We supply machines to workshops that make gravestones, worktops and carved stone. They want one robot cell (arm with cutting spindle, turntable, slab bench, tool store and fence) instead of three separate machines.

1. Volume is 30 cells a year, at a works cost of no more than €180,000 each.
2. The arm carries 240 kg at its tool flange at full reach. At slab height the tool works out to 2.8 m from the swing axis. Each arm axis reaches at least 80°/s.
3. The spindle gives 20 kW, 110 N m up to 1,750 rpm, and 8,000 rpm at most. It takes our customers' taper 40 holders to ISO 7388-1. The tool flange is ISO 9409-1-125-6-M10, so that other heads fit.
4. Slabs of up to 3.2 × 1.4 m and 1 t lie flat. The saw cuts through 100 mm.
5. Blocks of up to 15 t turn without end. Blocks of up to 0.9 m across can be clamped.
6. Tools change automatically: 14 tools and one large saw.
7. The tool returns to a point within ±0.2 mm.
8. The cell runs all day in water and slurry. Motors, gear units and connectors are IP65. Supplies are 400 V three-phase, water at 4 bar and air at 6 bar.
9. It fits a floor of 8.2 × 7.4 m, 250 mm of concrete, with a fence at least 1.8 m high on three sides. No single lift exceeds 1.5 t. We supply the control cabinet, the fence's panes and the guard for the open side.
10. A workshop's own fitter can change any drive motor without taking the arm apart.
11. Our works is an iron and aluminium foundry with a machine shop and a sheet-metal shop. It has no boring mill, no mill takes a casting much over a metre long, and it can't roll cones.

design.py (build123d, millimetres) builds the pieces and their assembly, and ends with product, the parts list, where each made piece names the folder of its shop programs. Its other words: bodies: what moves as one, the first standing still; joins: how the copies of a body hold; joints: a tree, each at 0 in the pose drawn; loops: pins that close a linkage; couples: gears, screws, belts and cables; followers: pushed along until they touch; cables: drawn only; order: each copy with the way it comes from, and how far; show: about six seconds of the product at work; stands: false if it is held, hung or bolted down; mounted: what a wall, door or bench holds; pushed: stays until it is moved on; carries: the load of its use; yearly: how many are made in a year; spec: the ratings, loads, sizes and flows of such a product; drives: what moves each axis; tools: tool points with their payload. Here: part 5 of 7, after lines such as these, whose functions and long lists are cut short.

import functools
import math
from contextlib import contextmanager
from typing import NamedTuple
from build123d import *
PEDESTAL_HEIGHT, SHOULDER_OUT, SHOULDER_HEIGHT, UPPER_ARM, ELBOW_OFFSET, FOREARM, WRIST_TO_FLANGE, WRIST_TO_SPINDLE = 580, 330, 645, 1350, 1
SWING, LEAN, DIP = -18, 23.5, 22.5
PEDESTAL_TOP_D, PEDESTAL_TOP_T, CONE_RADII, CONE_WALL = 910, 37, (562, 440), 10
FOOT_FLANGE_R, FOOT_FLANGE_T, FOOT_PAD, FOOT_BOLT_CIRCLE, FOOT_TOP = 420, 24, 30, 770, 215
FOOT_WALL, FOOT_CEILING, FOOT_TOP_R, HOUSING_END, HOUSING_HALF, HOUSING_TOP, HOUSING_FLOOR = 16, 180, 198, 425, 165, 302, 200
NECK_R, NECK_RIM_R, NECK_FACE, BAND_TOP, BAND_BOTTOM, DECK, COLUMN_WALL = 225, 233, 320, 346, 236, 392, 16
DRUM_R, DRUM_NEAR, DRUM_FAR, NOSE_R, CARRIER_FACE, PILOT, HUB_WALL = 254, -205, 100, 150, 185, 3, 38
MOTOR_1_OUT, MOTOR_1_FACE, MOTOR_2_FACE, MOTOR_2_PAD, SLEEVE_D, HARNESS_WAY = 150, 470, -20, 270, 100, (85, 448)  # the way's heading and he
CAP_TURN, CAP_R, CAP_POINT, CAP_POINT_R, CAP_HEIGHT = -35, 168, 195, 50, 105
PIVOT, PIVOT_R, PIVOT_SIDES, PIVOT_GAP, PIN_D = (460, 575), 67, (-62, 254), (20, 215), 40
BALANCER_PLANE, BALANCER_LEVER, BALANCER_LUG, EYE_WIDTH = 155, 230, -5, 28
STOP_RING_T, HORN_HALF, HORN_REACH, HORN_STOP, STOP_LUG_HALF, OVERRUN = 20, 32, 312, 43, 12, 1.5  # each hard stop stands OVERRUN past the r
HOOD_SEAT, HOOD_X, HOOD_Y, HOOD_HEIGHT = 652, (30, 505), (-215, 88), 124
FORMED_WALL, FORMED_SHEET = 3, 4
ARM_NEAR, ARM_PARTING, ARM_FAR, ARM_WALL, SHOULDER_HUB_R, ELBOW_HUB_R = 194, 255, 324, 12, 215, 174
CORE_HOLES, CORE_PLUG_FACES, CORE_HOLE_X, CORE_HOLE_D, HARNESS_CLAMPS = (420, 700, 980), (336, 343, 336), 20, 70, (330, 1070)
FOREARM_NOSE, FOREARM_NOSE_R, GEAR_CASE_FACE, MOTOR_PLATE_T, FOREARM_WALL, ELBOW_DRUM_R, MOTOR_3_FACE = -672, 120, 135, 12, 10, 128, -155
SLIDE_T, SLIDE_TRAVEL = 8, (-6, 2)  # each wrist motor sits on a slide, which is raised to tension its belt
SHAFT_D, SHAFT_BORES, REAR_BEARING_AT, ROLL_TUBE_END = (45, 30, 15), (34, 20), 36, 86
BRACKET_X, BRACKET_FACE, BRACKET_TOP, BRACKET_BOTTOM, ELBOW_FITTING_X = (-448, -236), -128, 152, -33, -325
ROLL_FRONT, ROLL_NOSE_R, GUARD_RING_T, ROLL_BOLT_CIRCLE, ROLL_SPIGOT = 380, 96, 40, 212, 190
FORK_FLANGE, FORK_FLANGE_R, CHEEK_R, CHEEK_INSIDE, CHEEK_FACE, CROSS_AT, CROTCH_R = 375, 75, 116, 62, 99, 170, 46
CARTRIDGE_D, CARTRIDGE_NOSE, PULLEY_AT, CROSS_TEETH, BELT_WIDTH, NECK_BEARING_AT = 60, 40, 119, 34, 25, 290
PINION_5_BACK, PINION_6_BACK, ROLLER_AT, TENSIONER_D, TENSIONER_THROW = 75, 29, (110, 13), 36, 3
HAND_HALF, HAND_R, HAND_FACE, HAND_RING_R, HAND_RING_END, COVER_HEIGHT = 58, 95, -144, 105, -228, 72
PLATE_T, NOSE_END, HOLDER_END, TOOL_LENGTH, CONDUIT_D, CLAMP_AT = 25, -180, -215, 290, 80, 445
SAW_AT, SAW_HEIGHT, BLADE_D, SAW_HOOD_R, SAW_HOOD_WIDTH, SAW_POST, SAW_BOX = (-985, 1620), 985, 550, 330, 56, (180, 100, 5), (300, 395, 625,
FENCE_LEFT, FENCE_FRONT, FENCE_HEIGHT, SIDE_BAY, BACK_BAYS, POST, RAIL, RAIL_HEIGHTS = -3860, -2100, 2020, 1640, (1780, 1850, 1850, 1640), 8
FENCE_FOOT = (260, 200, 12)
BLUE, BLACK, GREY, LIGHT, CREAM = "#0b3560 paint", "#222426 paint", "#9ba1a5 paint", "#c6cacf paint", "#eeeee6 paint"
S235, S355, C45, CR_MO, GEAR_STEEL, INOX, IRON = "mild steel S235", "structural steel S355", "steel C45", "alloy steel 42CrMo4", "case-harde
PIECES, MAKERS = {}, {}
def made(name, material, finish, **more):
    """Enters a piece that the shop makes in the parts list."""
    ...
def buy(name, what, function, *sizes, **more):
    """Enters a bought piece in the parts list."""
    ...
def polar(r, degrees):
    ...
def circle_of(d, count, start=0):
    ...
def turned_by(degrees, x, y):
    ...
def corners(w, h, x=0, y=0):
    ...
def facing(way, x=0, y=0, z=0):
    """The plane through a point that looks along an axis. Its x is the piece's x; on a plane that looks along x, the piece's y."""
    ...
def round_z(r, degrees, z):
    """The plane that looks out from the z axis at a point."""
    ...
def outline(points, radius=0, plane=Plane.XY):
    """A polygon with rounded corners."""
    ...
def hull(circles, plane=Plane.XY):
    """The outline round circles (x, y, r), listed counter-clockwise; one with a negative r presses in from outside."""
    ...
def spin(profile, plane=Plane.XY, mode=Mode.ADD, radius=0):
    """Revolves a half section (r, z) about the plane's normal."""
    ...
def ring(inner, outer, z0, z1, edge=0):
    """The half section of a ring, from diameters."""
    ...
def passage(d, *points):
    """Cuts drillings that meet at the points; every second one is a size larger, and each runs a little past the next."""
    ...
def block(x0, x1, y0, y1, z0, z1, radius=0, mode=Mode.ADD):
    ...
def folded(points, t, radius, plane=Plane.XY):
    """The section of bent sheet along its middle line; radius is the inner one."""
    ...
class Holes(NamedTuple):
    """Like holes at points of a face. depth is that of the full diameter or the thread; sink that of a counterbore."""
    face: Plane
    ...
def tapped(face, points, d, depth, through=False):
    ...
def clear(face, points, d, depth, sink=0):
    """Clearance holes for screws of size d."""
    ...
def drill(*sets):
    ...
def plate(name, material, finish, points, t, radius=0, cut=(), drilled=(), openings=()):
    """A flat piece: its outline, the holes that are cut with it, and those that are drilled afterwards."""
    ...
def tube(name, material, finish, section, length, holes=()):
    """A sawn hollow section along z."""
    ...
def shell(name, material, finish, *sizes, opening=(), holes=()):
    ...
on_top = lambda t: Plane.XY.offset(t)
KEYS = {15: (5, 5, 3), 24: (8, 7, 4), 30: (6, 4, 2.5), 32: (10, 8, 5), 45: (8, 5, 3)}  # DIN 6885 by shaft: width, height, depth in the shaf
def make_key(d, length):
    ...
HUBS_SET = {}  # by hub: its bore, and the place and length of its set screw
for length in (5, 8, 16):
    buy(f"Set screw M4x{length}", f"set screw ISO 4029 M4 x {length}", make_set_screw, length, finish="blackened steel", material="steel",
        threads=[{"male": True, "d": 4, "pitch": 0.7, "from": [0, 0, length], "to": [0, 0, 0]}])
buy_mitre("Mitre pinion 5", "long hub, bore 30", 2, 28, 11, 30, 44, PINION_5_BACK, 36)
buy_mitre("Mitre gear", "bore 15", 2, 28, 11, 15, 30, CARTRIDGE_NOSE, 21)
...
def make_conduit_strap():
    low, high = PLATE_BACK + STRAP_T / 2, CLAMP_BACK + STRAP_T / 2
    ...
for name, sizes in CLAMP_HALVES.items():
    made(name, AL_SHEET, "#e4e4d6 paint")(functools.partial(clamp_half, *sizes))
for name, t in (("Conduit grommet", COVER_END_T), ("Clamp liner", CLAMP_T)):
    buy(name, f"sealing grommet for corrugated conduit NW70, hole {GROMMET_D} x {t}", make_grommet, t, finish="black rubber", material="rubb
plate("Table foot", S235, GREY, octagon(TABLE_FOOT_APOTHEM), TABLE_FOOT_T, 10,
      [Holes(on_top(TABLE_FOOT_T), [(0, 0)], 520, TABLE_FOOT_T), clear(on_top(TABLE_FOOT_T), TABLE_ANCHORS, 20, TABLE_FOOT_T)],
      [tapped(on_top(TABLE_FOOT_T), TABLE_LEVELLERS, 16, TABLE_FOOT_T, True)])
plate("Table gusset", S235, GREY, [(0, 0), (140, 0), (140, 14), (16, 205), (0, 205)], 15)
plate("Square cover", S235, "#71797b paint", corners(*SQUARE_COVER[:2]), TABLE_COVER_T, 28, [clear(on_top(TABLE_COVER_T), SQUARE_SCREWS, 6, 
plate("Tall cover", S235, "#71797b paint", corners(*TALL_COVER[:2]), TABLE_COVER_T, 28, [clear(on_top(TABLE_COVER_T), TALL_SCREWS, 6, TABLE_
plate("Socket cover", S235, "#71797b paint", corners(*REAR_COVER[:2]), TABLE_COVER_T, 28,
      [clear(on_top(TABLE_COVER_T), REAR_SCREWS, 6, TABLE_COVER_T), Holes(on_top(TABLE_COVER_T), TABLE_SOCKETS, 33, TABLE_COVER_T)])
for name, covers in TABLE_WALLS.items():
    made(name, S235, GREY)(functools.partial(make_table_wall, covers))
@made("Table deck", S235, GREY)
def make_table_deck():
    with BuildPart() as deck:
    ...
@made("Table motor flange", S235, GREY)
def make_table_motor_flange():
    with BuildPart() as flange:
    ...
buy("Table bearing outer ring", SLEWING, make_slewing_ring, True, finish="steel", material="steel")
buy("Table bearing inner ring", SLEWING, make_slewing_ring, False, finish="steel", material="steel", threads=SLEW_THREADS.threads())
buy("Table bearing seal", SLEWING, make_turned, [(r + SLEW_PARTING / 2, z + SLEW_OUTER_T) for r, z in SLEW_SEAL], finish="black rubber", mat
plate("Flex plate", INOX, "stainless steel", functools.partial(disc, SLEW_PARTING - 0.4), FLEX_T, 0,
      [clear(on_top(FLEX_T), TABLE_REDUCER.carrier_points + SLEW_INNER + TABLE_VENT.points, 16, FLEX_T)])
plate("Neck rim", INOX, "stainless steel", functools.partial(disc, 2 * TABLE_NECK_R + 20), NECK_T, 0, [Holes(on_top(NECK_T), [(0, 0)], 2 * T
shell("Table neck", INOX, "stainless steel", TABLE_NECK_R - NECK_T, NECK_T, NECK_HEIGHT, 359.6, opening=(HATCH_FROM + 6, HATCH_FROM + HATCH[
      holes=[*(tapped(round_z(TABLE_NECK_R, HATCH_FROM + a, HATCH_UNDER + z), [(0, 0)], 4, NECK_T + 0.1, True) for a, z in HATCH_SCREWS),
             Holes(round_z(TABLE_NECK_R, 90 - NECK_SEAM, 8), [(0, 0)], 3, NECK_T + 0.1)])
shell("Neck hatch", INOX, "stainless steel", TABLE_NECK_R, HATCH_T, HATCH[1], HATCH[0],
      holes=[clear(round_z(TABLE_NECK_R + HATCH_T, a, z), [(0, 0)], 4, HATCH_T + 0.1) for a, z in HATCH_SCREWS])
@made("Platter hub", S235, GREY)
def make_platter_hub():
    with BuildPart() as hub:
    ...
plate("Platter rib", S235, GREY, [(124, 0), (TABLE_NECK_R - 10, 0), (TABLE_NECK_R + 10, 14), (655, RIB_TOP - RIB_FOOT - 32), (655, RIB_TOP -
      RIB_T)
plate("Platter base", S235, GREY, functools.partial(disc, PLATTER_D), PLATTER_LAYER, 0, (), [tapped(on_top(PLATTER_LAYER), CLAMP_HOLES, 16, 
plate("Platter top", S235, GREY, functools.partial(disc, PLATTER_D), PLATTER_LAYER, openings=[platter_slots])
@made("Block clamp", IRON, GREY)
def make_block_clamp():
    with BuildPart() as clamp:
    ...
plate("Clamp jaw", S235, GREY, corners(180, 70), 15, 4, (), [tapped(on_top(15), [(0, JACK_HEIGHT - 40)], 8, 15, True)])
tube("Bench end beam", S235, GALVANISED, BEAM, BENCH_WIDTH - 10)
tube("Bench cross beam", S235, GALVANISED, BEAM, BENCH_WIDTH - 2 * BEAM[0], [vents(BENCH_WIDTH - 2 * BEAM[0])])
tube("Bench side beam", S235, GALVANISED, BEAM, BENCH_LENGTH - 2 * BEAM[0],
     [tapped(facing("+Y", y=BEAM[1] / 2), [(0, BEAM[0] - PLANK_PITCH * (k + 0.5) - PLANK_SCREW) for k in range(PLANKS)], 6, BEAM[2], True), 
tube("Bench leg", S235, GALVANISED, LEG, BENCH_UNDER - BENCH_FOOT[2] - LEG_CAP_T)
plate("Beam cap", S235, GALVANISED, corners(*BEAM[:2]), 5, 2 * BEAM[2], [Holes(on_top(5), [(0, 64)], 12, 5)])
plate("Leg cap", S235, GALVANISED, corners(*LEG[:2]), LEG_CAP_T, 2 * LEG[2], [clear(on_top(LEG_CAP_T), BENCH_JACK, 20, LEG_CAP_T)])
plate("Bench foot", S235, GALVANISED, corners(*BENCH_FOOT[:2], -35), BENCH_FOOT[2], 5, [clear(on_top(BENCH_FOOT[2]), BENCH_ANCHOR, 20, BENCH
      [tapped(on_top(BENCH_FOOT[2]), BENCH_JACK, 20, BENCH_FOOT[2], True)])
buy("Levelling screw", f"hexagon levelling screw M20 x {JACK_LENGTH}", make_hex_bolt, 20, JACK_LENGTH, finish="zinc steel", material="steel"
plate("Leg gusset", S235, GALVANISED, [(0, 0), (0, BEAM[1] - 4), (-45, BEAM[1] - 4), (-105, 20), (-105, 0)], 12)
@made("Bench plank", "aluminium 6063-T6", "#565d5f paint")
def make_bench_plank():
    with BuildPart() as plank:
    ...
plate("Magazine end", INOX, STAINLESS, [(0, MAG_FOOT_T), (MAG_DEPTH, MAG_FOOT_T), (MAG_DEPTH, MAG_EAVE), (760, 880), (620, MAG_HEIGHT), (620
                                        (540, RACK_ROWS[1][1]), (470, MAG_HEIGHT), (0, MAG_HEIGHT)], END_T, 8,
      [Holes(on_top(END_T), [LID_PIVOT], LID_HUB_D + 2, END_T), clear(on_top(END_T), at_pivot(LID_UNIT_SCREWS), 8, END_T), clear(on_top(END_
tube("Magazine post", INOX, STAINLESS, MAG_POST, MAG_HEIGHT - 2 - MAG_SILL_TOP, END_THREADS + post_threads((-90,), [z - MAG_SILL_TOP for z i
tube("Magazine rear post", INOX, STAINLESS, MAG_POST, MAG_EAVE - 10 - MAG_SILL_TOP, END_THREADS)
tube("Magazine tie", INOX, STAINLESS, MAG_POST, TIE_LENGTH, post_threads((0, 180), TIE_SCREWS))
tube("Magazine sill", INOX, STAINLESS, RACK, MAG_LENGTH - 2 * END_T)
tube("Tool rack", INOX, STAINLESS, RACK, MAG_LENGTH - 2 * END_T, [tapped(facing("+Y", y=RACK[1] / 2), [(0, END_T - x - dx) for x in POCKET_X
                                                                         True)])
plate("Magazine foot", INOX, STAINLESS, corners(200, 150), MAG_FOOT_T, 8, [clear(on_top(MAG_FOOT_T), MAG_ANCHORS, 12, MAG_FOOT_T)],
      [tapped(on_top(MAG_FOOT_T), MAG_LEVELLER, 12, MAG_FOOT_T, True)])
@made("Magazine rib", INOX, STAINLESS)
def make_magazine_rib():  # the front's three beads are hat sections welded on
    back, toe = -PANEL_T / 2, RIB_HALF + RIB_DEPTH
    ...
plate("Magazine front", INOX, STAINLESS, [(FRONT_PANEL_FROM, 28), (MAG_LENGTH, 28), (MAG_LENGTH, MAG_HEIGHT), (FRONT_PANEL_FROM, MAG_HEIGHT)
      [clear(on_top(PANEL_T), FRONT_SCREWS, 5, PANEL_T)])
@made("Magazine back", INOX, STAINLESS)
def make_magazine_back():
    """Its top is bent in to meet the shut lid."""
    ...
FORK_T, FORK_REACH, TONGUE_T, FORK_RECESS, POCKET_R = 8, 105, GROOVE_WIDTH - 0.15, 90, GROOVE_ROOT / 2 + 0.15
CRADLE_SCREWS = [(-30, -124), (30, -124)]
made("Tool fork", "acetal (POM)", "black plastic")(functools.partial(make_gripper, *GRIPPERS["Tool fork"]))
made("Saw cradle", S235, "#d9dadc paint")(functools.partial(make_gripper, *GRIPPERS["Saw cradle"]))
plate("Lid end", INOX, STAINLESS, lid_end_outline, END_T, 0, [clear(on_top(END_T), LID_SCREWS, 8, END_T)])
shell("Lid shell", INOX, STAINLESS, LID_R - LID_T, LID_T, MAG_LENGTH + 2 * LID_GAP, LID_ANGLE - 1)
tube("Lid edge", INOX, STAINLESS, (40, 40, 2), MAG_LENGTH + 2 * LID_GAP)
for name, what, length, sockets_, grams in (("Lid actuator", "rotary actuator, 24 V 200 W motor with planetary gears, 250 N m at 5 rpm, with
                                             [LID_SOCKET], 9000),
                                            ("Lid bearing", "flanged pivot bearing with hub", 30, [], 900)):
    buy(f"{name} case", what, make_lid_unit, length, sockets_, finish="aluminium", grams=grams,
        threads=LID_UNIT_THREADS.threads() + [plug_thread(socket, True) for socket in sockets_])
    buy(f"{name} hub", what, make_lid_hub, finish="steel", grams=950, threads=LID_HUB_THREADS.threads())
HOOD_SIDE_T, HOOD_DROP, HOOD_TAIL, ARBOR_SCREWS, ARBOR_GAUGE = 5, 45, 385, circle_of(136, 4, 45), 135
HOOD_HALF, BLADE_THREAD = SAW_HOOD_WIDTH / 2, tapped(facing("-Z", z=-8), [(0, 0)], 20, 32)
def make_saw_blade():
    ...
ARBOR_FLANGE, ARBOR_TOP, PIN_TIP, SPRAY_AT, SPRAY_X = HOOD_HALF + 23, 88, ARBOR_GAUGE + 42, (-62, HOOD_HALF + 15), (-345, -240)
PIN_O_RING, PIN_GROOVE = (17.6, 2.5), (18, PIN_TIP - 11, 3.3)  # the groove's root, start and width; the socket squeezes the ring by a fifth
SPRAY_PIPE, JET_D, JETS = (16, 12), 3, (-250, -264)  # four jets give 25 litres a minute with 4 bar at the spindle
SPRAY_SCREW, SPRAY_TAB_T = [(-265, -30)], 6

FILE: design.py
def make_saw_arbor():
    with BuildPart() as arbor:
        shank(ARBOR_GAUGE, [(25, ARBOR_TOP + 6), (35, ARBOR_TOP + 6), (35, ARBOR_TOP + 0.05), (30, ARBOR_TOP + 0.05), (30, 20), (55, 20), (55, 2), (29.97, 2), (29.97, -8), (0, -8)])
        drill(BLADE_THREAD)
    return arbor.part


def make_arbor_housing():
    """Water comes in through the torque pin, and leaves by the barb on its flange."""
    pin, (y, z), arm, (root, start, width) = facing("+Z", TORQUE_R), SPRAY_AT, ARBOR_TOP - 11, PIN_GROOVE
    with BuildPart() as housing:
        spin(ring(0, 160, HOOD_HALF, ARBOR_FLANGE))
        spin(ring(0, 152, ARBOR_FLANGE, ARBOR_TOP))
        extrude(hull([(0, 0, 76), (TORQUE_R, 0, 22)], on_top(ARBOR_TOP - 22)), 22)
        r = TORQUE_PIN_D / 2 - 0.05
        spin([(0, ARBOR_TOP), (16, ARBOR_TOP), (16, ARBOR_TOP + 30), (r, ARBOR_TOP + 36), (r, PIN_TIP - 5), (r - 2, PIN_TIP), (0, PIN_TIP)], pin)
        spin(ring(0, 10, 0, 48, 2), facing("+Y", TORQUE_R, 0, ARBOR_TOP - 11))
        spin(ring(0, 15, 30, 66), facing("-X", 0, y, z))
        for p in circle_of(100, 6, 30):  # the screws of its bearing's cap
            add(Pos(*p, ARBOR_TOP) * make_cap_screw(5, 4))
        Hole(30.05)
        spin(ring(root, TORQUE_PIN_D, start, start + width), pin, Mode.SUBTRACT)
        passage(SAW_WAY, (TORQUE_R, 0, PIN_TIP), (TORQUE_R, 0, arm), (62, -22, arm), (62, -22, z), (6, y, z), (-66, y, z))
        drill(clear(on_top(ARBOR_TOP), ARBOR_SCREWS, 5, ARBOR_TOP - HOOD_HALF, ARBOR_TOP - ARBOR_FLANGE))
    return housing.part


def make_spray_fork():
    """A pipe round the hood's front edge, with two jets at the segments from each side."""
    (y, z), (x0, x1), (tab_x, tab_y) = SPRAY_AT, SPRAY_X, SPRAY_SCREW[0]
    with BuildPart() as fork:
        block(tab_x - 10, tab_x + 10, y - 4, tab_y + 10, HOOD_HALF, HOOD_HALF + SPRAY_TAB_T, 3)
        block(tab_x - 6, tab_x + 6, y - 4, y + 4, HOOD_HALF, z)
        for d, short, mode in zip(SPRAY_PIPE, (0, 3), (Mode.ADD, Mode.SUBTRACT)):
            with BuildLine() as middle:
                FilletPolyline((x1, y, z), (x0, y, z), (x0, y, -z), (x1 - short, y, -z), radius=20)
            with BuildSketch(facing("+X", x1, y, z)):
                Circle(d / 2)
            sweep(path=middle.line, mode=mode)
        for x in JETS:
            spin(ring(0, JET_D, -z, z), facing("+Z", x, y), Mode.SUBTRACT)
        drill(clear(on_top(HOOD_HALF + SPRAY_TAB_T), SPRAY_SCREW, 5, SPRAY_TAB_T))
    return fork.part


def saw_hood_outline():
    with BuildSketch() as sketch:
        Circle(SAW_HOOD_R)
        add(outline([(200, -HOOD_DROP), (HOOD_TAIL, -HOOD_DROP), (HOOD_TAIL, 12), (SAW_HOOD_R - 20, 105), (200, 105)]))
        add(outline(corners(1000, 1000, 0, -HOOD_DROP - 500)), mode=Mode.SUBTRACT)
        Circle(90)
    return sketch.sketch


buy("Saw blade", f"segmented diamond saw blade {BLADE_D}, bore 60", make_saw_blade, finish="steel", material="steel")
ARBOR = "saw arbor, taper 40, with hood bearing and hollow torque pin"
buy("Saw arbor", ARBOR, make_saw_arbor, finish="chrome", material="steel", threads=BLADE_THREAD.threads())
buy("Arbor housing", ARBOR, make_arbor_housing, finish=CREAM, material="aluminium")
buy("Spray fork", "stainless spray fork for saw blades, with four jets of 3", make_spray_fork, finish="steel", grams=260)
buy("Torque pin seal", ARBOR, make_o_ring, *PIN_O_RING, finish="black rubber", material="rubber NBR")
buy("Blade flange", "clamping flange 110 for saw blades of bore 60", make_turned, [(11, -16), (40, -16), (55, -8), (55, -2), (30.1, -2), (30.1, -9), (11, -9)], finish="steel",
    material="steel")
plate("Saw hood side", S235, "#7f868b paint", saw_hood_outline, HOOD_SIDE_T, 0, [Holes(on_top(HOOD_SIDE_T), [(0, 0)], 110.4, HOOD_SIDE_T)],
      [tapped(on_top(HOOD_SIDE_T), ARBOR_SCREWS + SPRAY_SCREW, 5, HOOD_SIDE_T, True)])
shell("Saw hood rim", S235, "#9a9fa6 paint", SAW_HOOD_R - 8, 3, SAW_HOOD_WIDTH - 2 * HOOD_SIDE_T, 180)
# The splash guard is a rubber flap across the hood's tail, clamped between a bar and a strip; it folds back on the stone
FLAP_WIDTH, FLAP_LENGTH, FLAP_T, FLAP_BAR, FLAP_STRIP_T = 100, 240, 4, (26, 5), 3
FLAP_SCREWS = [(0, z) for z in (-38, 0, 38)]
plate("Flap bar", S235, "#7f868b paint", corners(FLAP_BAR[0], FLAP_WIDTH), FLAP_BAR[1], 3, (), [tapped(on_top(FLAP_BAR[1]), FLAP_SCREWS, 5, FLAP_BAR[1], True)])
plate("Splash guard", "rubber EPDM", "#0b3560 plastic", corners(FLAP_LENGTH, FLAP_WIDTH, (FLAP_BAR[0] - FLAP_LENGTH) / 2), FLAP_T, 3, [clear(on_top(FLAP_T), FLAP_SCREWS, 5, FLAP_T)])
plate("Flap strip", S235, BLUE, corners(FLAP_BAR[0], FLAP_WIDTH), FLAP_STRIP_T, 3, [clear(on_top(FLAP_STRIP_T), FLAP_SCREWS, 5, FLAP_STRIP_T)])
BOX_W, BOX_D, BOX_Z0, BOX_Z1 = SAW_BOX
BOX_SECTION = [(-BOX_D, BOX_Z1), (-BOX_D, BOX_Z0 + 85), (70 - BOX_D, BOX_Z0), (-20, BOX_Z0), (0, BOX_Z0 + 110), (0, BOX_Z1)]
tube("Saw post", S235, "#5f6878 paint", SAW_POST, BOX_Z0 - 1.5 - FENCE_FOOT[2])
BOX_NOTCH = [(125 - BOX_D, BOX_Z1), (125 - BOX_D, BOX_Z1 - 95), (25 - BOX_D, BOX_Z1 - 95), (25 - BOX_D, BOX_Z1)]
plate("Saw box side", S235, "#737b7c paint", BOX_SECTION + BOX_NOTCH, 4, 4)
SAW_BOX_T, SAW_BEAM, SAW_BEAM_LENGTH, SAW_BEAM_TOP = 3, (90, 90, 5), 150, -100
CRADLE_AT = ARBOR_GAUGE + GROOVE_AT - TONGUE_T / 2
tube("Saw beam", S235, "#d9dadc paint", SAW_BEAM, SAW_BEAM_LENGTH,
     [tapped(round_z(SAW_BEAM[0] / 2, 180, SAW_BEAM_LENGTH / 2), [(x, y - SAW_BEAM_TOP + SAW_BEAM[1] / 2) for x, y in CRADLE_SCREWS], 8, SAW_BEAM[2], True)])
tube("Saw prop", S235, "#d9dadc paint", (60, 60, 5), SAW_HEIGHT + SAW_BEAM_TOP - SAW_BEAM[1] - BOX_Z0 - SAW_BOX_T / 2)
REST_HALF = [(100, SAW_BEAM_TOP - 35), (100, -HOOD_DROP), (84, -HOOD_DROP), (84, SAW_BEAM_TOP)]
# The parked hood stands level on two pairs of horns, one under each side, with the saw's weight between them; the far pair is carried round under the blade
REST_T, REST_ARM, REST_ARM_AT, POST_AT = 10, (60, 60, 5), -400, 72
FAR_REST_FACE = HOOD_SIDE_T / 2 - HOOD_HALF + REST_T / 2
FAR_REST_HALF = [(REST_ARM[0] / 2 + 6, REST_ARM_AT - REST_ARM[1] / 2 - 6), *REST_HALF]
for name, half in (("Hood rest", REST_HALF), ("Far hood rest", FAR_REST_HALF)):
    plate(name, S235, "#737b7c paint", half + [(-x, y) for x, y in half[::-1]], REST_T, 3)
tube("Rest arm", S235, "#5f6878 paint", REST_ARM, CRADLE_AT - SAW_BEAM[0] - SAW_BOX_T / 2 + POST_AT - SAW_POST[1] / 2 - FAR_REST_FACE)


@made("Saw box", S235, "#858d9d paint")
def make_saw_box():
    with BuildPart() as box:
        extrude(folded(BOX_SECTION, SAW_BOX_T, 3, facing("+X")), BOX_W, dir=(1, 0, 0))
    return box.part


# ---------------------------------------------------------------- fence

FENCE_GREY, POST_WALL, RAIL_WALL, STILE_SCREWS = "#a9afb3 paint", 6, 3, (210, 1920)
POST_ANCHORS = corners(FENCE_FOOT[1], FENCE_FOOT[1])
STILE_FROM = RAIL_HEIGHTS[0] - RAIL / 2
STILE_POINTS = [(0, z - STILE_FROM) for z in STILE_SCREWS]
rail_length = lambda bay: bay - POST - 2 * RAIL
tube("Fence post", S235, FENCE_GREY, (POST, POST, POST_WALL), FENCE_HEIGHT - FENCE_FOOT[2],
     [tapped(Plane((*polar(POST / 2, a), 0), (0, 0, 1), (*polar(1, a), 0)), [(z - FENCE_FOOT[2], 0) for z in STILE_SCREWS], 6, POST_WALL, True) for a in range(0, 360, 90)])
tube("Fence stile", S235, FENCE_GREY, (RAIL, RAIL, RAIL_WALL), FENCE_HEIGHT - STILE_FROM,
     [Holes(facing("+X", RAIL / 2), STILE_POINTS, 12, RAIL_WALL), clear(facing("+X", RAIL_WALL - RAIL / 2), STILE_POINTS, 6, RAIL_WALL)])
for bay in sorted({SIDE_BAY, *BACK_BAYS}):
    tube(f"Fence rail {bay}", S235, FENCE_GREY, (RAIL, RAIL, RAIL_WALL), rail_length(bay))
plate("Post foot", S235, FENCE_GREY, corners(FENCE_FOOT[0], FENCE_FOOT[0]), FENCE_FOOT[2], 8, [clear(on_top(FENCE_FOOT[2]), POST_ANCHORS, 12, FENCE_FOOT[2])])
plate("Post gusset", S235, FENCE_GREY, [(0, 0), (80, 0), (80, 12), (12, 96), (0, 96)], 8)
BRACE_LUG, BRACE_AT = 50, SIDE_BAY / 2
BRACE_IN = (RAIL + BRACE_LUG) / 2
BRACE_SPAN = (BRACE_AT - BRACE_IN) * math.sqrt(2)
plate("Brace lug", S235, FENCE_GREY, corners(BRACE_LUG, BRACE_LUG), 8, 3, (), [tapped(on_top(8), [(0, 0)], 8, 8, True)])
plate("Corner brace", S235, FENCE_GREY, corners(BRACE_SPAN + 50, 50), 8, 6, [clear(on_top(8), [(-BRACE_SPAN / 2, 0), (BRACE_SPAN / 2, 0)], 8, 8)])


# ---------------------------------------------------------------- putting it together
# Each copy is placed, given to its body and entered in the order of assembly at once.
# On a keyed hub, "glue" is retaining compound. The screws of the arm get thread locker, and its machined flanges and the connector plate liquid sealant; neither is drawn

PLACES, BODIES, JOINS, MOUNTED, STEPS = {}, {"ground": []}, [], [], [[]]


def place(name, body, *locations):
    first = len(PLACES.setdefault(name, [])) + 1
    PLACES[name] += locations
    names = [f"{name}-{first + k}" for k in range(len(locations))]
    BODIES.setdefault(body, []).extend(names)
    return names


def way(frame, axis="+Z"):
    """An axis of a frame, in the cell."""
    return [round(v, 6) + 0.0 for v in (frame * facing(axis).location).z_axis.direction]


def point(frame, x=0, y=0, z=0):
    return [round(v, 3) + 0.0 for v in (frame * Pos(x, y, z)).position]


def step(names, direction, travel):
    STEPS[-1].append({"put": list(names), "from": direction, "travel": travel})
    return names

def fit(name, body, locations, direction=None, travel=300, **joins):
    """Places copies and puts them in, along their own z unless told otherwise. joins: the kind of join, and the copies that it is made with."""
    locations = locations if isinstance(locations, list) else [locations]
    names = step(place(name, body, *locations), direction or way(locations[0]), travel)
    for kind, others in joins.items():
        JOINS.extend([copy, other, kind] for copy in names for other in others)
    return names


def thread_in(name, body, location, travel, direction, onward):
    """A piece that comes in along its own z for the last of its way."""
    STEPS[-1].append({"put": place(name, body, location), "path": [[travel * v for v in way(location)], [onward * v for v in direction]]})


def drive_in(name, body, face, points, travel, outward):
    """Fasteners whose heads bear on the face, a location. With outward each comes in from that far out, away from the face's axis."""
    if not outward:
        return fit(name, body, [face * Pos(*p) for p in points], travel=travel)
    names = place(name, body, *[face * Pos(*p) for p in points])
    for copy, (x, y) in zip(names, points):
        STEPS[-1].append({"put": [copy], "path": [[travel * v for v in way(face)], [outward * v for v in way(face * Rot(0, 0, math.degrees(math.atan2(y, x))), "+X")]]})
    return names


def screws(d, length, body, face, points, kind="Screw", finish="zinc steel", outward=0):
    name, (standard, function) = f"{kind} M{d}x{length}" + {BLUE: " painted", "blackened steel": " black"}.get(finish, ""), SCREWS[kind]
    buy(name, f"{standard} M{d}x{length}", function, d, length, finish=finish)
    return drive_in(name, body, face, points, length + 10, outward)


def anchor(d, plate_, face, points, outward=0):
    """Fixes a plate to the floor."""
    MOUNTED.extend(plate_)
    JOINS.extend([copy, plate_[0], "glue"] for copy in drive_in(f"Anchor M{d}", "ground", face, points, d + 10, outward))


def sockets(inside, wall, points):
    """Connectors through a wall, each with its lock nut."""
    fit("Bulkhead socket", "ground", [inside * Pos(*p, wall) for p in points], travel=30)
    fit("Socket nut", "ground", [at(inside, "-Z", *p) for p in points], travel=30)


def dowels(r, body, face, link, case=False):
    """Presses two pins into the link's face. A case is centred by a dowel and a diamond pin; a carrier by its pilot, so its two diamond pins bear only round the axis."""
    (d, length), points = (r.case_dowel, circle_of(r.case_bolts[0], 2)) if case else (r.dowel, r.dowel_points)
    for kind, (x, y) in zip(("Dowel" if case else "Diamond pin", "Diamond pin"), points):
        fit(f"{kind} {d}x{length}", body, face * Pos(x, y, -length / 2) * Rot(0, 0, math.degrees(math.atan2(y, x)) + 90), travel=length + 50, press=link)


def earth(body, frame, length):
    """A protective conductor's lug under a screw of its own."""
    fit("Earth lug", body, frame, travel=10)
    screws(6, length, body, frame * Pos(0, 0, LUG_T), [(0, 0)])
    return frame


def key(d, length, body, shaft, z, out=0):
    """A parallel key; with out it first travels that far along the shaft."""
    name = "Key {}x{}x{}".format(*KEYS[d][:2], length)
    buy(name, "parallel key DIN 6885 A {}x{}x{}".format(*KEYS[d][:2], length), make_key, d, length, finish="steel")
    PIECES[name]["material"] = "steel"
    names = place(name, body, shaft * Pos((d - KEY_SHAFT.setdefault(name, d)) / 2, 0, z))
    MAKERS[name] = functools.partial(make_key, KEY_SHAFT[name], length)
    STEPS[-1].append({"put": names, "path": [[8 * v for v in way(shaft, "+X")], [out * v for v in way(shaft)]]} if out else {"put": names, "from": way(shaft, "+X"), "travel": 40})
    return names


KEY_SHAFT = {}


def hub_on(name, body, frame, direction, travel, **joins):
    """A gear or pulley slides onto its keyed shaft and is locked by its set screw."""
    names = fit(name, body, frame, direction, travel, **joins)
    bore, z, length = HUBS_SET[name]
    fit(f"Set screw M4x{length}", body, at(frame, "-X", -bore / 2, 0, z), travel=length + 10)
    return names


@contextmanager
def aside(name, direction, travel):
    """What is put in here is built aside, then goes in as one."""
    STEPS.append([])
    yield
    steps = STEPS.pop()
    STEPS[-1] += [{"group": name, "steps": steps}, {"put": [f"@{name}"], "from": direction, "travel": travel}]


def at(frame, axis, x=0, y=0, z=0):
    return frame * facing(axis, x, y, z).location


def bearing(size, outer_body, inner_body, frame, direction, travel, housing=(), shaft=()):
    outer, inner = place(f"Bearing {size} outer ring", outer_body, frame), place(f"Bearing {size} inner ring", inner_body, frame)
    step(outer + inner, direction, travel)
    JOINS.extend([[outer[0], h, "press"] for h in housing] + [[inner[0], s, "press"] for s in shaft])
    return outer, inner


def reducer(r, case_body, case, carrier_body, carrier, input_name, input_body, input_place, direction, travel=300, seals=()):
    """seals: those that only this unit has, each with its body and place."""
    names = place(f"{r.name} case", case_body, case) + place(f"{r.name} carrier", carrier_body, carrier) + place(input_name, input_body, input_place)
    names += place(f"{r.name} main bearing", case_body, case * Pos(0, 0, -RACE * r.length - 6), case * Pos(0, 0, 6 - r.length)) + place(f"{r.name} lip seal", case_body, case)
    names += place(f"{r.name} disc", carrier_body, *[carrier * Pos(0, 0, 0.5 - (1 - RACE) * r.length + k * (disc_t(r) + 1)) for k in (0, 1)])
    names += place(f"{r.name} crank", carrier_body, *[carrier * Pos(*p) for p in r.cranks[0]])
    for name, body, location in seals:
        names += place(f"{r.name} {name}", body, location)
    return step(names, direction, travel)[:3]


def in_the_bore(name, body, carrier):
    """A seal or cap in the output end of a carrier's bore."""
    return name, body, at(carrier, "-Z", z=-0.5)


def sealed(r, case_body, carrier_body, frame):
    """The cap and the two seals that close a unit all round."""
    return [in_the_bore("end cap", carrier_body, frame), ("input seal", carrier_body, frame * Pos(0, 0, 6 - r.length)), ("lip seal", case_body, frame * Pos(0, 0, 11 - r.length))]


def motor(m, body, frame, rotor_body, turn=0):
    """A motor goes in along its shaft; turn is where its key stands."""
    names = place(f"{m.name} housing", body, frame) + place(f"{m.name} rotor", rotor_body, frame * Rot(0, 0, turn))
    for part in ("stator", "brake", "resolver"):
        names += place(f"{m.name} {part}", body, frame)
    names += place(f"{m.name} bearing", body, frame * Pos(0, 0, -m.shield), frame * Pos(0, 0, 5 - m.length))
    if m.seal:
        names += place(f"{m.name} shaft seal", body, frame * Pos(0, 0, -m.seal[1]))
    MOTORS[rotor_body] = (m, body, frame, names[:2])
    return step(names, way(frame, "-Z"), 120)[:2]


def fasten_motor(rotor_body, length):
    m, body, frame, _ = MOTORS[rotor_body]
    screws(m.bolt, length, body, at(frame, "-Z", z=-m.flange_t), m.points)


def plug_in(rotor_body, turn=0):
    """With turn the plugs are angled, and their cables leave that way."""
    m, body, frame, _ = MOTORS[rotor_body]
    seats = [frame * socket.location * Rot(0, 0, turn) for socket in m.sockets]
    fit("Angle plug" if turn else "Plug", body, seats, travel=16)
    OUTLETS[rotor_body] = [(body, seat_ * PLUG_SIDE.location if turn else seat_) for seat_ in seats]


MOTORS, OUTLETS = {}, {}
UP, DOWN = [0, 0, 1], [0, 0, -1]
CELL = Location()
FOOT = Pos(0, 0, PEDESTAL_HEIGHT)
COLUMN = FOOT * Rot(0, 0, SWING)
ARM = COLUMN * Pos(*SHOULDER_AT) * Rot(0, -LEAN, 0)
FORE = ARM * Pos(0, 0, UPPER_ARM) * Rot(0, LEAN - DIP, 0) * Pos(0, 0, ELBOW_OFFSET)
WRIST = FORE * Pos(-FOREARM, 0, 0)
HEAD = WRIST * Pos(-WRIST_TO_SPINDLE, 0, 0)
NEAR, FAR, FRONT, REAR = way(COLUMN, "-Y"), way(COLUMN, "+Y"), way(FORE, "-X"), way(FORE, "+X")

# Pedestal; fillet welds all round, and its top is faced after welding
flange = fit("Floor flange", "ground", CELL)
cone = fit("Pedestal cone", "ground", Pos(0, 0, PEDESTAL_HEIGHT - PEDESTAL_TOP_T) * Rot(180, 0, 0), UP, weld=flange)
pedestal_top = fit("Pedestal top", "ground", Pos(0, 0, PEDESTAL_HEIGHT - PEDESTAL_TOP_T), weld=cone)
anchor(20, flange, FLANGE_TOP.location, ANCHOR_POINTS)
screws(20, 50, "ground", Pos(0, 0, 50), LEVELLER_POINTS, "Bolt")  # they level it; the grout under the flange is left off
buy("Dowel 20x45", "ISO2338 20x45", make_ring, 0, 20.015, 0, 45, 1, finish="steel")
for name, p in zip(("Dowel 20x45", "Diamond pin"), FOOT_DOWELS):
    fit(name, "ground", FOOT * Pos(*p, -20), travel=30, press=pedestal_top)

# Axis 1
with aside("base", UP, 300):
    column = fit("Column", "column", COLUMN)
    fit("Cable sleeve", "column", COLUMN, DOWN, press=column)
    r, z = SWING_REDUCER, FOOT_TOP - PILOT
    swing_unit = reducer(r, "column", at(COLUMN, "-Z", z=z), "ground", at(FOOT, "-Z", z=z), "Swing reducer centre gear", "swing input", at(COLUMN, "-Z", z=z), DOWN)
    under, dog_angles = NECK_FACE - r.flange_t, (180 - DOG_ANGLE, 180 + DOG_ANGLE)
    dog_points = [turned_by(a, *p) for a in dog_angles for p in DOG_SCREWS]
    screws(12, 45, "column", at(COLUMN, "-Z", z=under), [p for p in r.case_points if min(math.dist(p, q) for q in dog_points) > 1])
    fit("Stop dog", "column", [at(COLUMN * Rot(0, 0, a), "-Z", z=under) for a in dog_angles], travel=120)
    screws(12, 70, "column", at(COLUMN, "-Z", z=under - DOG_GRIP), dog_points)
    band = fit("Swing band", "column", COLUMN, DOWN)
    for face in BAND_SCREWS:
        screws(5, 10, "column", COLUMN * face.offset(BAND_T).location, [(0, 0)], "Button screw", "blackened steel")
    with aside("stop ring", DOWN, 100):
        frame = COLUMN * Pos(0, 0, FOOT_TOP) * Rot(0, 0, 180)
        stop_ring = fit("Stop ring", "stop ring", frame)
        fit("Stop lug", "stop ring", frame * Pos(0, 0, STOP_RING_T), weld=stop_ring)
    with aside("foot", DOWN, 300):
        foot = fit("Foot", "ground", FOOT)
        fit("Shaft seal", "ground", FOOT * Pos(0, 0, SEAL_FLOOR), travel=50, press=foot)
        fit("Drain plug", "ground", FOOT * DRAIN.location, travel=20)
        screws(8, 16, "ground", FOOT * Pos(0, 0, HOUSING_TOP), HOUSING_BOLTS, "Bolt", BLUE)
        swing_buffers = [fit("Buffer 50", "ground", FOOT * swing_pad(side).location, travel=20)[0] for side in (1, -1)]
    screws(16, 60, "ground", at(FOOT, "-Z", z=FOOT_CEILING), r.carrier_points)
screws(24, 65, "ground", FOOT * Pos(0, 0, FOOT_PAD), FOOT_BOLTS, "Bolt", BLUE, 700)
fit("Vent plug", "column", COLUMN * SWING_FILLER.location, travel=20)
frame, turn = COLUMN * Pos(MOTOR_1_OUT, 0, 0), 180 + 180 / PINION_1_TEETH
with aside("swing pinion", UP, 400):
    pinion_1 = fit("Swing pinion", "motor 1", frame * Rot(0, 0, turn))
    pinion_bearing, _ = bearing("6010", "column", "motor 1", frame * Pos(0, 0, PINION_BEARING_AT), UP, 100, (), pinion_1)
    fit("Circlip 50", "motor 1", frame * Pos(0, 0, PINION_CLIP_AT + GROOVE_PLAY / 2), travel=80, clamp=pinion_1)
motor_1 = motor(MAIN_MOTOR, "column", at(frame * Rot(0, 0, -90), "-Z", z=MOTOR_1_FACE), "motor 1", -90 - turn)
JOINS += [[pinion_bearing[0], column[0], "press"], [pinion_1[0], motor_1[1], "glue"]]
fasten_motor("motor 1", 30)
plug_in("motor 1")

# Axis 2
r = SHOULDER_REDUCER
on_column = at(COLUMN, "-Y", -SHOULDER_OUT, CARRIER_FACE, SHOULDER_HEIGHT)
for pad in SHOULDER_STOP.pads():
    thread_in("Buffer 63", "column", COLUMN * pad.location, 20, FAR, 150)
with aside("upper arm", FAR, 500):
    upper_arm = fit("Upper arm", "upper arm", ARM)
    for z, _, unit in HUBS:
        dowels(unit, "upper arm", at(ARM, "+Y", 0, FLANGE_SEAT, z), upper_arm, case=True)
    shoulder_unit = reducer(r, "upper arm", at(ARM, "-Y", y=CARRIER_FACE), "column", on_column, "Shoulder reducer input", "motor 2", on_column, FAR, 400,
                            [in_the_bore("input seal", "column", on_column)])
    screws(12, 50, "upper arm", at(ARM, "+Y", y=FLANGE_SEAT + r.flange_t), r.case_points)
    fit("Core plug", "upper arm", [at(ARM, "+Y", CORE_HOLE_X, y, z) for y, z in zip(CORE_PLUG_FACES, CORE_HOLES)], travel=20, glue=upper_arm)
screws(16, 130, "column", at(on_column, "-Z", z=-r.carrier_grip), r.carrier_points)
motor(MAIN_MOTOR, "column", COLUMN * on_shoulder("+Y", MOTOR_2_FACE).location * Rot(0, 0, 90 - CAP_TURN), "motor 2", CAP_TURN - 90)
fasten_motor("motor 2", 30)
plug_in("motor 2")
on_drum = COLUMN * on_shoulder("-Y", DRUM_NEAR).location
fit("Shoulder cap", "column", on_drum)
fit("Shoulder ring", "column", on_drum * Pos(0, 0, CAP_WALL))
screws(5, 14, "column", on_drum * Pos(0, 0, CAP_WALL + RING_T), CAP_SCREWS, "Button screw", "blackened steel")

# Balancer
lever = polar(BALANCER_LEVER, BALANCER_LUG + LEAN)
LEVER_AT = (lever[0] - SHOULDER_OUT, lever[1] + SHOULDER_HEIGHT)
pitch = Rot(0, math.degrees(math.atan2(LEVER_AT[1] - PIVOT[1], PIVOT[0] - LEVER_AT[0])), 0)
BARREL, ROD = COLUMN * Pos(PIVOT[0], BALANCER_PLANE, PIVOT[1]) * pitch, COLUMN * Pos(LEVER_AT[0], BALANCER_PLANE, LEVER_AT[1]) * pitch
step(place("Balancer barrel", "balancer", BARREL) + place("Balancer bush", "balancer", *[at(BARREL, "+Y", y=y) for y in BUSHES]) + place("Balancer rod", "balancer rod", ROD)
     + place("Balancer eye bearing", "balancer rod", at(ROD, "+Y")), UP, 400)
fit("Pivot pin", "column", COLUMN * on_pivot("+Y", PIVOT_SIDES[0] + 0.25).location, NEAR, 340)
for axis, y in zip(("-Y", "+Y"), PIVOT_SIDES):
    face = COLUMN * on_pivot(axis, y).location
    fit("Pin cover", "column", face, travel=60)
    screws(8, 20, "column", face * Pos(0, 0, PIN_COVER_T), PIN_COVER_SCREWS, "Button screw", BLUE)
lever_pin = fit("Lever pin", "upper arm", ARM * on_lever("+Y", 0).location)
fit("Circlip 40", "upper arm", ARM * on_lever("+Y", LEVER_CLIP_AT + GROOVE_PLAY / 2).location, NEAR, 12, clamp=lever_pin)
hood_seat = COLUMN * Pos(0, 0, HOOD_SEAT)
fit("Hood plate", "column", hood_seat)
screws(8, 16, "column", hood_seat * Pos(0, 0, HOOD_PLATE_T), HOOD_PLATE_SCREWS, "Button screw")
fit("Motor hood", "column", hood_seat * Pos(0, 0, HOOD_PLATE_T))
screws(4, 8, "column", hood_seat * Pos(0, 0, HOOD_PLATE_T + FORMED_WALL), HOOD_SCREWS, "Button screw", "blackened steel")

# Axis 3
r = ELBOW_REDUCER
on_forearm = at(FORE, "-Y", 0, CARRIER_FACE, -ELBOW_OFFSET)
elbow_unit = reducer(r, "upper arm", at(ARM, "-Y", 0, CARRIER_FACE, UPPER_ARM), "forearm", on_forearm, "Elbow reducer input", "motor 3", on_forearm, FAR, 500,
                     [in_the_bore("input seal", "forearm", on_forearm)])
screws(10, 45, "upper arm", at(ARM, "+Y", 0, FLANGE_SEAT + r.flange_t, UPPER_ARM), r.case_points)
with aside("forearm", NEAR, 450):
    forearm = fit("Forearm", "forearm", FORE)
    dowels(r, "forearm", FORE * on_elbow("+Y", CARRIER_FACE).location, forearm)
    for pad in ELBOW_STOP.pads():
        fit("Buffer 50", "forearm", FORE * pad.location, travel=20)
screws(16, 140, "forearm", at(on_forearm, "-Z", z=-r.carrier_grip), r.carrier_points)
motor(MAIN_MOTOR, "forearm", FORE * on_elbow("+Y", MOTOR_3_FACE).location * Rot(0, 0, 180), "motor 3", 180)
fasten_motor("motor 3", 35)
plug_in("motor 3", 42)
for name, (z, _, r) in zip(("Shoulder hub cover", "Elbow hub cover"), HUBS):
    fit(name, "upper arm", at(ARM, "+Y", 0, ARM_FAR, z))
    screws(6, 20, "upper arm", at(ARM, "+Y", 0, ARM_FAR + HUB_COVER_T, z), hub_cover_points(r))
    fit("Port plug", "upper arm", [at(ARM, "+Y", 0, ARM_FAR + HUB_COVER_T, z) * Pos(*p) for p in hub_cover_ports(r).points], travel=20)
ARM_LUG = earth("upper arm", at(ARM, "+Y", y=ARM_FAR) * Pos(*ARM_EARTH), 12)
HOLDERS = [at(ARM, "+Y", CLAMP_X, CLAMP_Y, z) for z in HARNESS_CLAMPS]
fit("Conduit holder", "upper arm", HOLDERS, travel=20)


def cross_drive(name, frame, body, carrier_body, gear, teeth):
    """A cross shaft in its cartridge, with its mitre gear and its pulley."""
    turned = frame * Rot(0, 0, 180 / teeth)
    with aside(name, way(frame), 140):
        cartridge = fit("Bearing cartridge", carrier_body, frame)
        shaft = fit("Cross shaft", body, turned, travel=130)
        bearing("6202", carrier_body, body, frame * Pos(0, 0, CARTRIDGE_NOSE), way(frame, "-Z"), 40, cartridge, shaft)
        bearing("6202", carrier_body, body, frame * Pos(0, 0, CARTRIDGE_TOP - 11), way(frame), 60, cartridge, shaft)
        for z, length in CROSS_KEYS:
            key(15, length, body, turned, z)
        mitre = hub_on(gear, body, turned, way(frame, "-Z"), 30, glue=shaft)
    screws(4, 16, carrier_body, frame * Pos(0, 0, CARTRIDGE_TOP), CARTRIDGE_SCREWS)
    return cartridge, mitre, hub_on("Wrist pulley", body, turned, way(frame), 45)


# The wrist is built on a bench with its three long shafts, which then slide into the forearm
r = WRIST_REDUCER
LINE, WRIST_LINE = at(FORE, "+X"), at(WRIST, "+X", CROSS_AT)
with aside("wrist", FRONT, 1000):
    fork = fit("Fork", "fork", WRIST)
    dowels(r, "fork", at(WRIST, "+X", FORK_FLANGE - PILOT), fork)
    fit("Grease nipple", "fork", WRIST * FORK_NIPPLE.location, travel=20)
    with aside("bend tube", REAR, 260):
        bend_tube = fit("Bend tube", "shaft 5", LINE)
        for z, direction in zip(STEADIES, (FRONT, REAR)):
            fit("Steady bush", "shaft 5", LINE * Pos(0, 0, z), direction, 430, glue=bend_tube)
        for z, direction in ((SHAFTS["Bend tube"][2][0], FRONT), (SHAFTS["Bend tube"][2][1] - NEEDLE_SEAT, REAR)):
            fit("Needle bearing 15", "shaft 5", LINE * Pos(0, 0, z), direction, 20, press=bend_tube)
        neck_bearing, _ = bearing("6206", "fork", "shaft 5", at(WRIST, "+X", NECK_BEARING_AT), FRONT, 130, (), bend_tube)
        fit("Pinion spacer", "shaft 5", at(WRIST, "+X"), FRONT, 110)
        key(30, SHAFTS["Bend tube"][3][0][1], "shaft 5", LINE, SHAFTS["Bend tube"][3][0][0])
        mitre_5 = hub_on("Mitre pinion 5", "shaft 5", WRIST_LINE, FRONT, 60, glue=bend_tube)
        with aside("flange shaft", FRONT, 1200):
            flange_shaft = fit("Flange shaft", "shaft 6", LINE)
            key(15, SHAFTS["Flange shaft"][3][0][1], "shaft 6", LINE, SHAFTS["Flange shaft"][3][0][0])
            mitre_6 = hub_on("Mitre pinion 6", "shaft 6", WRIST_LINE, FRONT, 30, glue=flange_shaft)
            z = PINION_6_BACK
            for name, (_, t) in THRUST_STACK.items():
                fit(name, "shaft 6", WRIST_LINE * Pos(0, 0, z), REAR, 1200)
                z += t
    JOINS.append([neck_bearing[0], fork[0], "press"])
    fit("Bearing sleeve", "fork", at(WRIST, "+X"), REAR, 1100)
    with aside("roll unit", REAR, 1000):
        roll_housing = fit("Roll housing", "forearm", at(FORE, "+X", FOREARM_NOSE))
        for port in ROLL_PORTS:
            fit("Socket plug", "forearm", at(FORE, "+X", FOREARM_NOSE) * port.offset(-1).location, travel=20)
        frame = at(WRIST, "-X", ROLL_FRONT)
        fit("Guard ring", "forearm", frame, travel=20)
        screws(5, 45, "forearm", frame * Pos(0, 0, GUARD_RING_T - GUARD_RING_HOLES.sink), GUARD_SCREWS)
        frame = at(FORE, "-X", ROLL_CARRIER)
        roll_unit = reducer(r, "forearm", frame, "fork", frame, "Roll reducer input", "shaft 4", frame, REAR, 220, [in_the_bore("input seal", "fork", frame)])
        screws(8, 30, "forearm", at(frame, "-Z", z=r.rear_pilot - r.length), r.case_points)
    screws(10, 70, "fork", at(frame, "-Z", z=-r.carrier_grip), r.carrier_points)
    with aside("roll tube", REAR, 1000):
        roll_tube = fit("Roll tube", "shaft 4", LINE)
        for z, direction in ((SHAFTS["Roll tube"][2][0], FRONT), (SHAFTS["Roll tube"][2][1] - NEEDLE_SEAT, REAR)):
            fit("Needle bearing 30", "shaft 4", LINE * Pos(0, 0, z), direction, 20, press=roll_tube)
        key(45, SHAFTS["Roll tube"][3][0][1], "shaft 4", LINE, SHAFTS["Roll tube"][3][0][0])
    JOINS.append([roll_tube[0], roll_unit[2], "glue"])
    with aside("roll cover", REAR, 900):
        frame = at(FORE, "+X", FOREARM_NOSE)
        roll_cover = fit("Roll cover", "forearm", frame)
        fit("Roll seal", "forearm", at(frame, "-Z", z=ROLL_SEAL_FLOOR), travel=20, press=roll_cover)
        fit("Roll cover O-ring", "forearm", frame * Pos(0, 0, ROLL_GROOVE[1] + (ROLL_GROOVE[2] + ROLL_O_RING[1]) / 2), FRONT, 20)
    with aside("hand", FRONT, 260):
        hand = fit("Hand", "hand", WRIST)
        fit("Grease nipple", "hand", WRIST * HAND_NIPPLE.location, travel=20)
        _, trunnion = bearing("61912", "hand", "fork", at(WRIST, "+Y", y=HAND_HALF - 14), FAR, 30, hand)
        frame = at(WRIST, "-X", -FLANGE_CARRIER)
        with aside("flange unit", FRONT, 200):
            flange_unit = reducer(HAND_REDUCER, "hand", frame, "flange", frame, "Flange reducer input", "flange input", frame, FRONT,
                                  seals=sealed(HAND_REDUCER, "hand", "flange", frame))
            bearing("6206", "hand", "flange input", at(WRIST, "-X", -HAND_BEARING_AT), REAR, 80, (), flange_unit[2:])
            hand_pinion = hub_on("Mitre gear", "flange input", at(WRIST, "-X"), REAR, 30, glue=flange_unit[2:])
        JOINS.append(["Bearing 6206 outer ring-2", hand[0], "press"])
        fit("Hand ring", "hand", at(WRIST, "-X", HAND_FACE))
        screws(6, 45, "hand", at(WRIST, "-X", HAND_FACE - RING_GRIP), HAND_REDUCER.case_points)
        with aside("tool flange", FRONT, 100):
            tool_flange = fit("Tool flange", "flange", frame)
            dowels(HAND_REDUCER, "flange", at(frame, "-Z"), tool_flange)
        screws(8, 40, "flange", frame * Pos(0, 0, 26), HAND_REDUCER.carrier_points)
    dowels(r, "hand", at(WRIST, "-Y", y=-BEND_CARRIER), hand)
    frame = at(WRIST, "+Y", y=-BEND_CARRIER)
    bend_unit = reducer(r, "fork", frame, "hand", frame, "Bend reducer input", "bend input", frame, NEAR, 120, sealed(r, "fork", "hand", frame))
    for port in BEND_PORTS:
        fit("Socket plug", "fork", WRIST * port.offset(-2).location, travel=20)
    screws(8, 30, "fork", at(frame, "-Z", z=r.rear_pilot - r.length), r.case_points)
    screws(10, 70, "hand", at(frame, "-Z", z=-r.carrier_grip), r.carrier_points)
    bend_pulley = hub_on("Wrist pulley", "bend input", at(WRIST, "-Y"), NEAR, 45)
    _, cross_mitre_5, cross_pulley_5 = cross_drive("bend cross shaft", at(WRIST, "-Y", CROSS_AT), "cross shaft 5", "fork", "Mitre gear", 28)
    _, cross_mitre_6, cross_pulley_6 = cross_drive("flange cross shaft", at(WRIST, "+Y", CROSS_AT), "cross shaft 6", "fork", "Mitre wheel 6", 24)
    cartridge, hand_mitre, hand_pulley = cross_drive("hand cross shaft", at(WRIST, "+Y"), "hand shaft", "fork", "Mitre gear", 28)
    JOINS.append([trunnion[0], cartridge[0], "press"])
    belts = []
    for axis in ("-Y", "+Y"):
        belts += fit("Wrist belt", "fork", at(WRIST, axis), travel=30)
        face = at(WRIST, axis) * Pos(0, 0, CHEEK_FACE)
        STEPS[-1].append({"put": place("Belt tensioner", "fork", face * Pos(*TENSIONER_AT)), "path": [[8 * v for v in way(face, "+Y")], [60 * v for v in way(face)]]})
        screws(8, 45, "fork", face * Pos(0, 0, TENSIONER_GRIP), [TENSIONER_AT])
        fit("Wrist cover", "fork", face, travel=90)
        screws(5, 30, "fork", face * Pos(0, 0, COVER_GRIP), COVER_SCREWS)
screws(10, 160, "forearm", at(FORE, "-X", FOREARM_NOSE - ROLL_GRIP), ROLL_SCREWS, finish=BLUE, outward=400)

# Belts and wrist motors. The side motors go in first, with the middle opening as a window; each slide is raised until its belt is taut
bearing("6009", "forearm", "shaft 4", LINE * Pos(0, 0, REAR_BEARING_AT), REAR, 140, forearm, roll_tube)
wheels, pinions = [], []
for k, (d, _, _, (_, (z, length))) in enumerate(SHAFTS.values()):
    key(d, length, f"shaft {k + 4}", LINE, z, 120)
for k, shaft in enumerate((roll_tube, bend_tube, flange_shaft)):
    wheels += fit(f"Shaft pulley {k + 4}", f"shaft {k + 4}", LINE, travel=100, glue=shaft)
    belts += fit(f"Motor belt {k + 4}", "forearm", LINE * Rot(0, 0, math.degrees(math.atan2(*WRIST_MOTORS[k][::-1]))), travel=100)
fit("Motor plate", "forearm", at(FORE, "+X", GEAR_CASE_FACE), travel=40)
screws(6, 16, "forearm", at(FORE, "+X", GEAR_CASE_FACE + MOTOR_PLATE_T - 6.5), MOTOR_PLATE_SCREWS)
for k, (y, z) in enumerate(WRIST_MOTORS):
    slide = at(FORE, "+X", MOTOR_FACE, y, z)
    with aside(f"motor {k + 4}", REAR, 120):
        fit("Side slide" if y else "Middle slide", "forearm", slide * Pos(0, 0, -SLIDE_T))
        motor(WRIST_MOTOR, "forearm", at(FORE, "-X", MOTOR_FACE, y, z) * Rot(0, 0, 180), f"motor {k + 4}", 180)
        fasten_motor(f"motor {k + 4}", 20)
        pinions += hub_on(f"Motor pulley {k + 4}", f"motor {k + 4}", LINE * Pos(y, z), FRONT, 70)
    fit("Washer M6", "forearm", [slide * Pos(*p) for p in slide_screws(SLIDE_FEET[k])], travel=300)
    screws(6, 20, "forearm", slide * Pos(0, 0, 1.6), slide_screws(SLIDE_FEET[k]))
    STEPS[-1][-1]["travel"] = 300
fit("Belt cover", "forearm", slide * Pos(0, WINDOW_AT), travel=10)
screws(4, 8, "forearm", slide * Pos(0, WINDOW_AT, 2), WINDOW_SCREWS, "Button screw", "blackened steel")
for k in range(3):
    plug_in(f"motor {k + 4}", 90)
fit("Earth disc", "forearm", [at(FORE, "-Y", x, EARTH_FACE, z) for x, z in EARTH_POINTS], travel=10)
FOREARM_LUGS = [earth("forearm", at(FORE, "-Y", x, EARTH_FACE - 2, z), 12) for x, z in EARTH_POINTS]

HARNESS_CLAMP, LEAD_CLIP = FORE * HARNESS_PAD.location * Rot(0, 0, CLAMP_TURN), FORE * CLIP_FACE.location
fit("Harness clamp", "forearm", HARNESS_CLAMP, travel=20)
fit("Lead clip", "forearm", LEAD_CLIP, travel=20)
fit("Vent plug", "forearm", FORE * FOREARM_HOLES["vent"].face.location, travel=20)
with aside("bracket", NEAR, 300):
    fit("Conduit bracket", "forearm", FORE)
    top = FORE * Pos(ELBOW_FITTING_X, 0, BRACKET_TOP)
    riser = fit("Conduit riser", "forearm", top, travel=20)
    screws(6, 16, "forearm", at(FORE, "-Z", z=BRACKET_TOP - BRACKET_T), RISER_SCREWS, "Button screw")
    fit("Conduit swivel", "forearm", top * Pos(0, 0, RISER_HEIGHT), travel=20, snap=riser)
    with aside("valve box", NEAR, 30):
        frame = at(FORE, "-Y", VALVE_BOX_AT[0], BRACKET_FACE - BRACKET_T, VALVE_BOX_AT[1])
        fit("Valve box", "forearm", frame)
        fit("Hose fitting 8", "forearm", [frame * VALVE_BOX_THREADS[1].face.location * Pos(*p) for p in VALVE_PORTS], travel=20)
    screws(6, 16, "forearm", at(FORE, "+Y", VALVE_BOX_AT[0], BRACKET_FACE, VALVE_BOX_AT[1] + 36), VALVE_BOX_SCREWS, "Button screw")
screws(8, 16, "forearm", FORE * BRACKET_OUTSIDE.location, BRACKET_SCREWS, "Button screw")

# Spindle
face = at(WRIST, "-X", -WRIST_TO_FLANGE)
buy("Dowel 10x24", "ISO2338 10x24", make_ring, 0, 10, 0, 24, 1, finish="steel")
fit("Dowel 10x24", "flange", face * Pos(*FLANGE_DOWEL[0], -12), travel=20, press=tool_flange)
fit("Flange adapter", "flange", face, travel=40)
screws(10, 30, "flange", face * Pos(0, 0, PLATE_T - 11), FLANGE_POINTS)
with aside("spindle plate", FRONT, 60):
    spindle_plate = fit("Spindle plate", "flange", at(HEAD, "+X", HOUSING_FOOT))
    fit("Dowel 8x20", "flange", [at(HEAD, "+X", ADAPTER_FACE - PLATE_T - 10, *p) for p in PLATE_DOWELS], travel=30, press=spindle_plate)
    fit("Dowel 8x20", "flange", [at(HEAD, "-X", HOUSING_FOOT + 10, *p) for p in HOUSING_DOWELS], travel=30, press=spindle_plate)
    fit("Conduit strap", "flange", HEAD, REAR, 30)
    screws(10, 25, "flange", at(HEAD, "+X", PLATE_BACK + STRAP_T), STRAP_SCREWS, "Screw")
screws(12, 35, "flange", at(HEAD, "-X", HOUSING_FOOT + 13), PLATE_SCREWS)
fit("Spindle housing", "flange", HEAD, FRONT, 60)
screws(12, 40, "flange", at(HEAD, "-X", HOUSING_FOOT - HOUSING_FOOT_T), [(y, -z) for y, z in HOUSING_SCREWS])
spindle = place("Spindle body", "flange", HEAD) + place("Spindle shaft", "spindle", HEAD)
step(spindle + place("Spindle stator", "flange", HEAD) + place("Spindle bearing", "flange", *[HEAD * Pos(0, 0, z) for z in (SPINDLE_FRONT - 22, SPINDLE_FRONT + 20, 200)]),
     way(HEAD, "-Z"), 450)
fit("Breather", "flange", HEAD * SPINDLE_HOUSING_HOLES["air"].face.location, travel=20)
face = at(HEAD, "-Z", z=SPINDLE_FRONT)
fit("O-ring", "flange", [HEAD * Pos(*p, SPINDLE_FRONT + O_RING_DEPTH) for p in NOZZLE_POINTS], way(face), 10)
fit("Nozzle ring", "flange", face, travel=60)
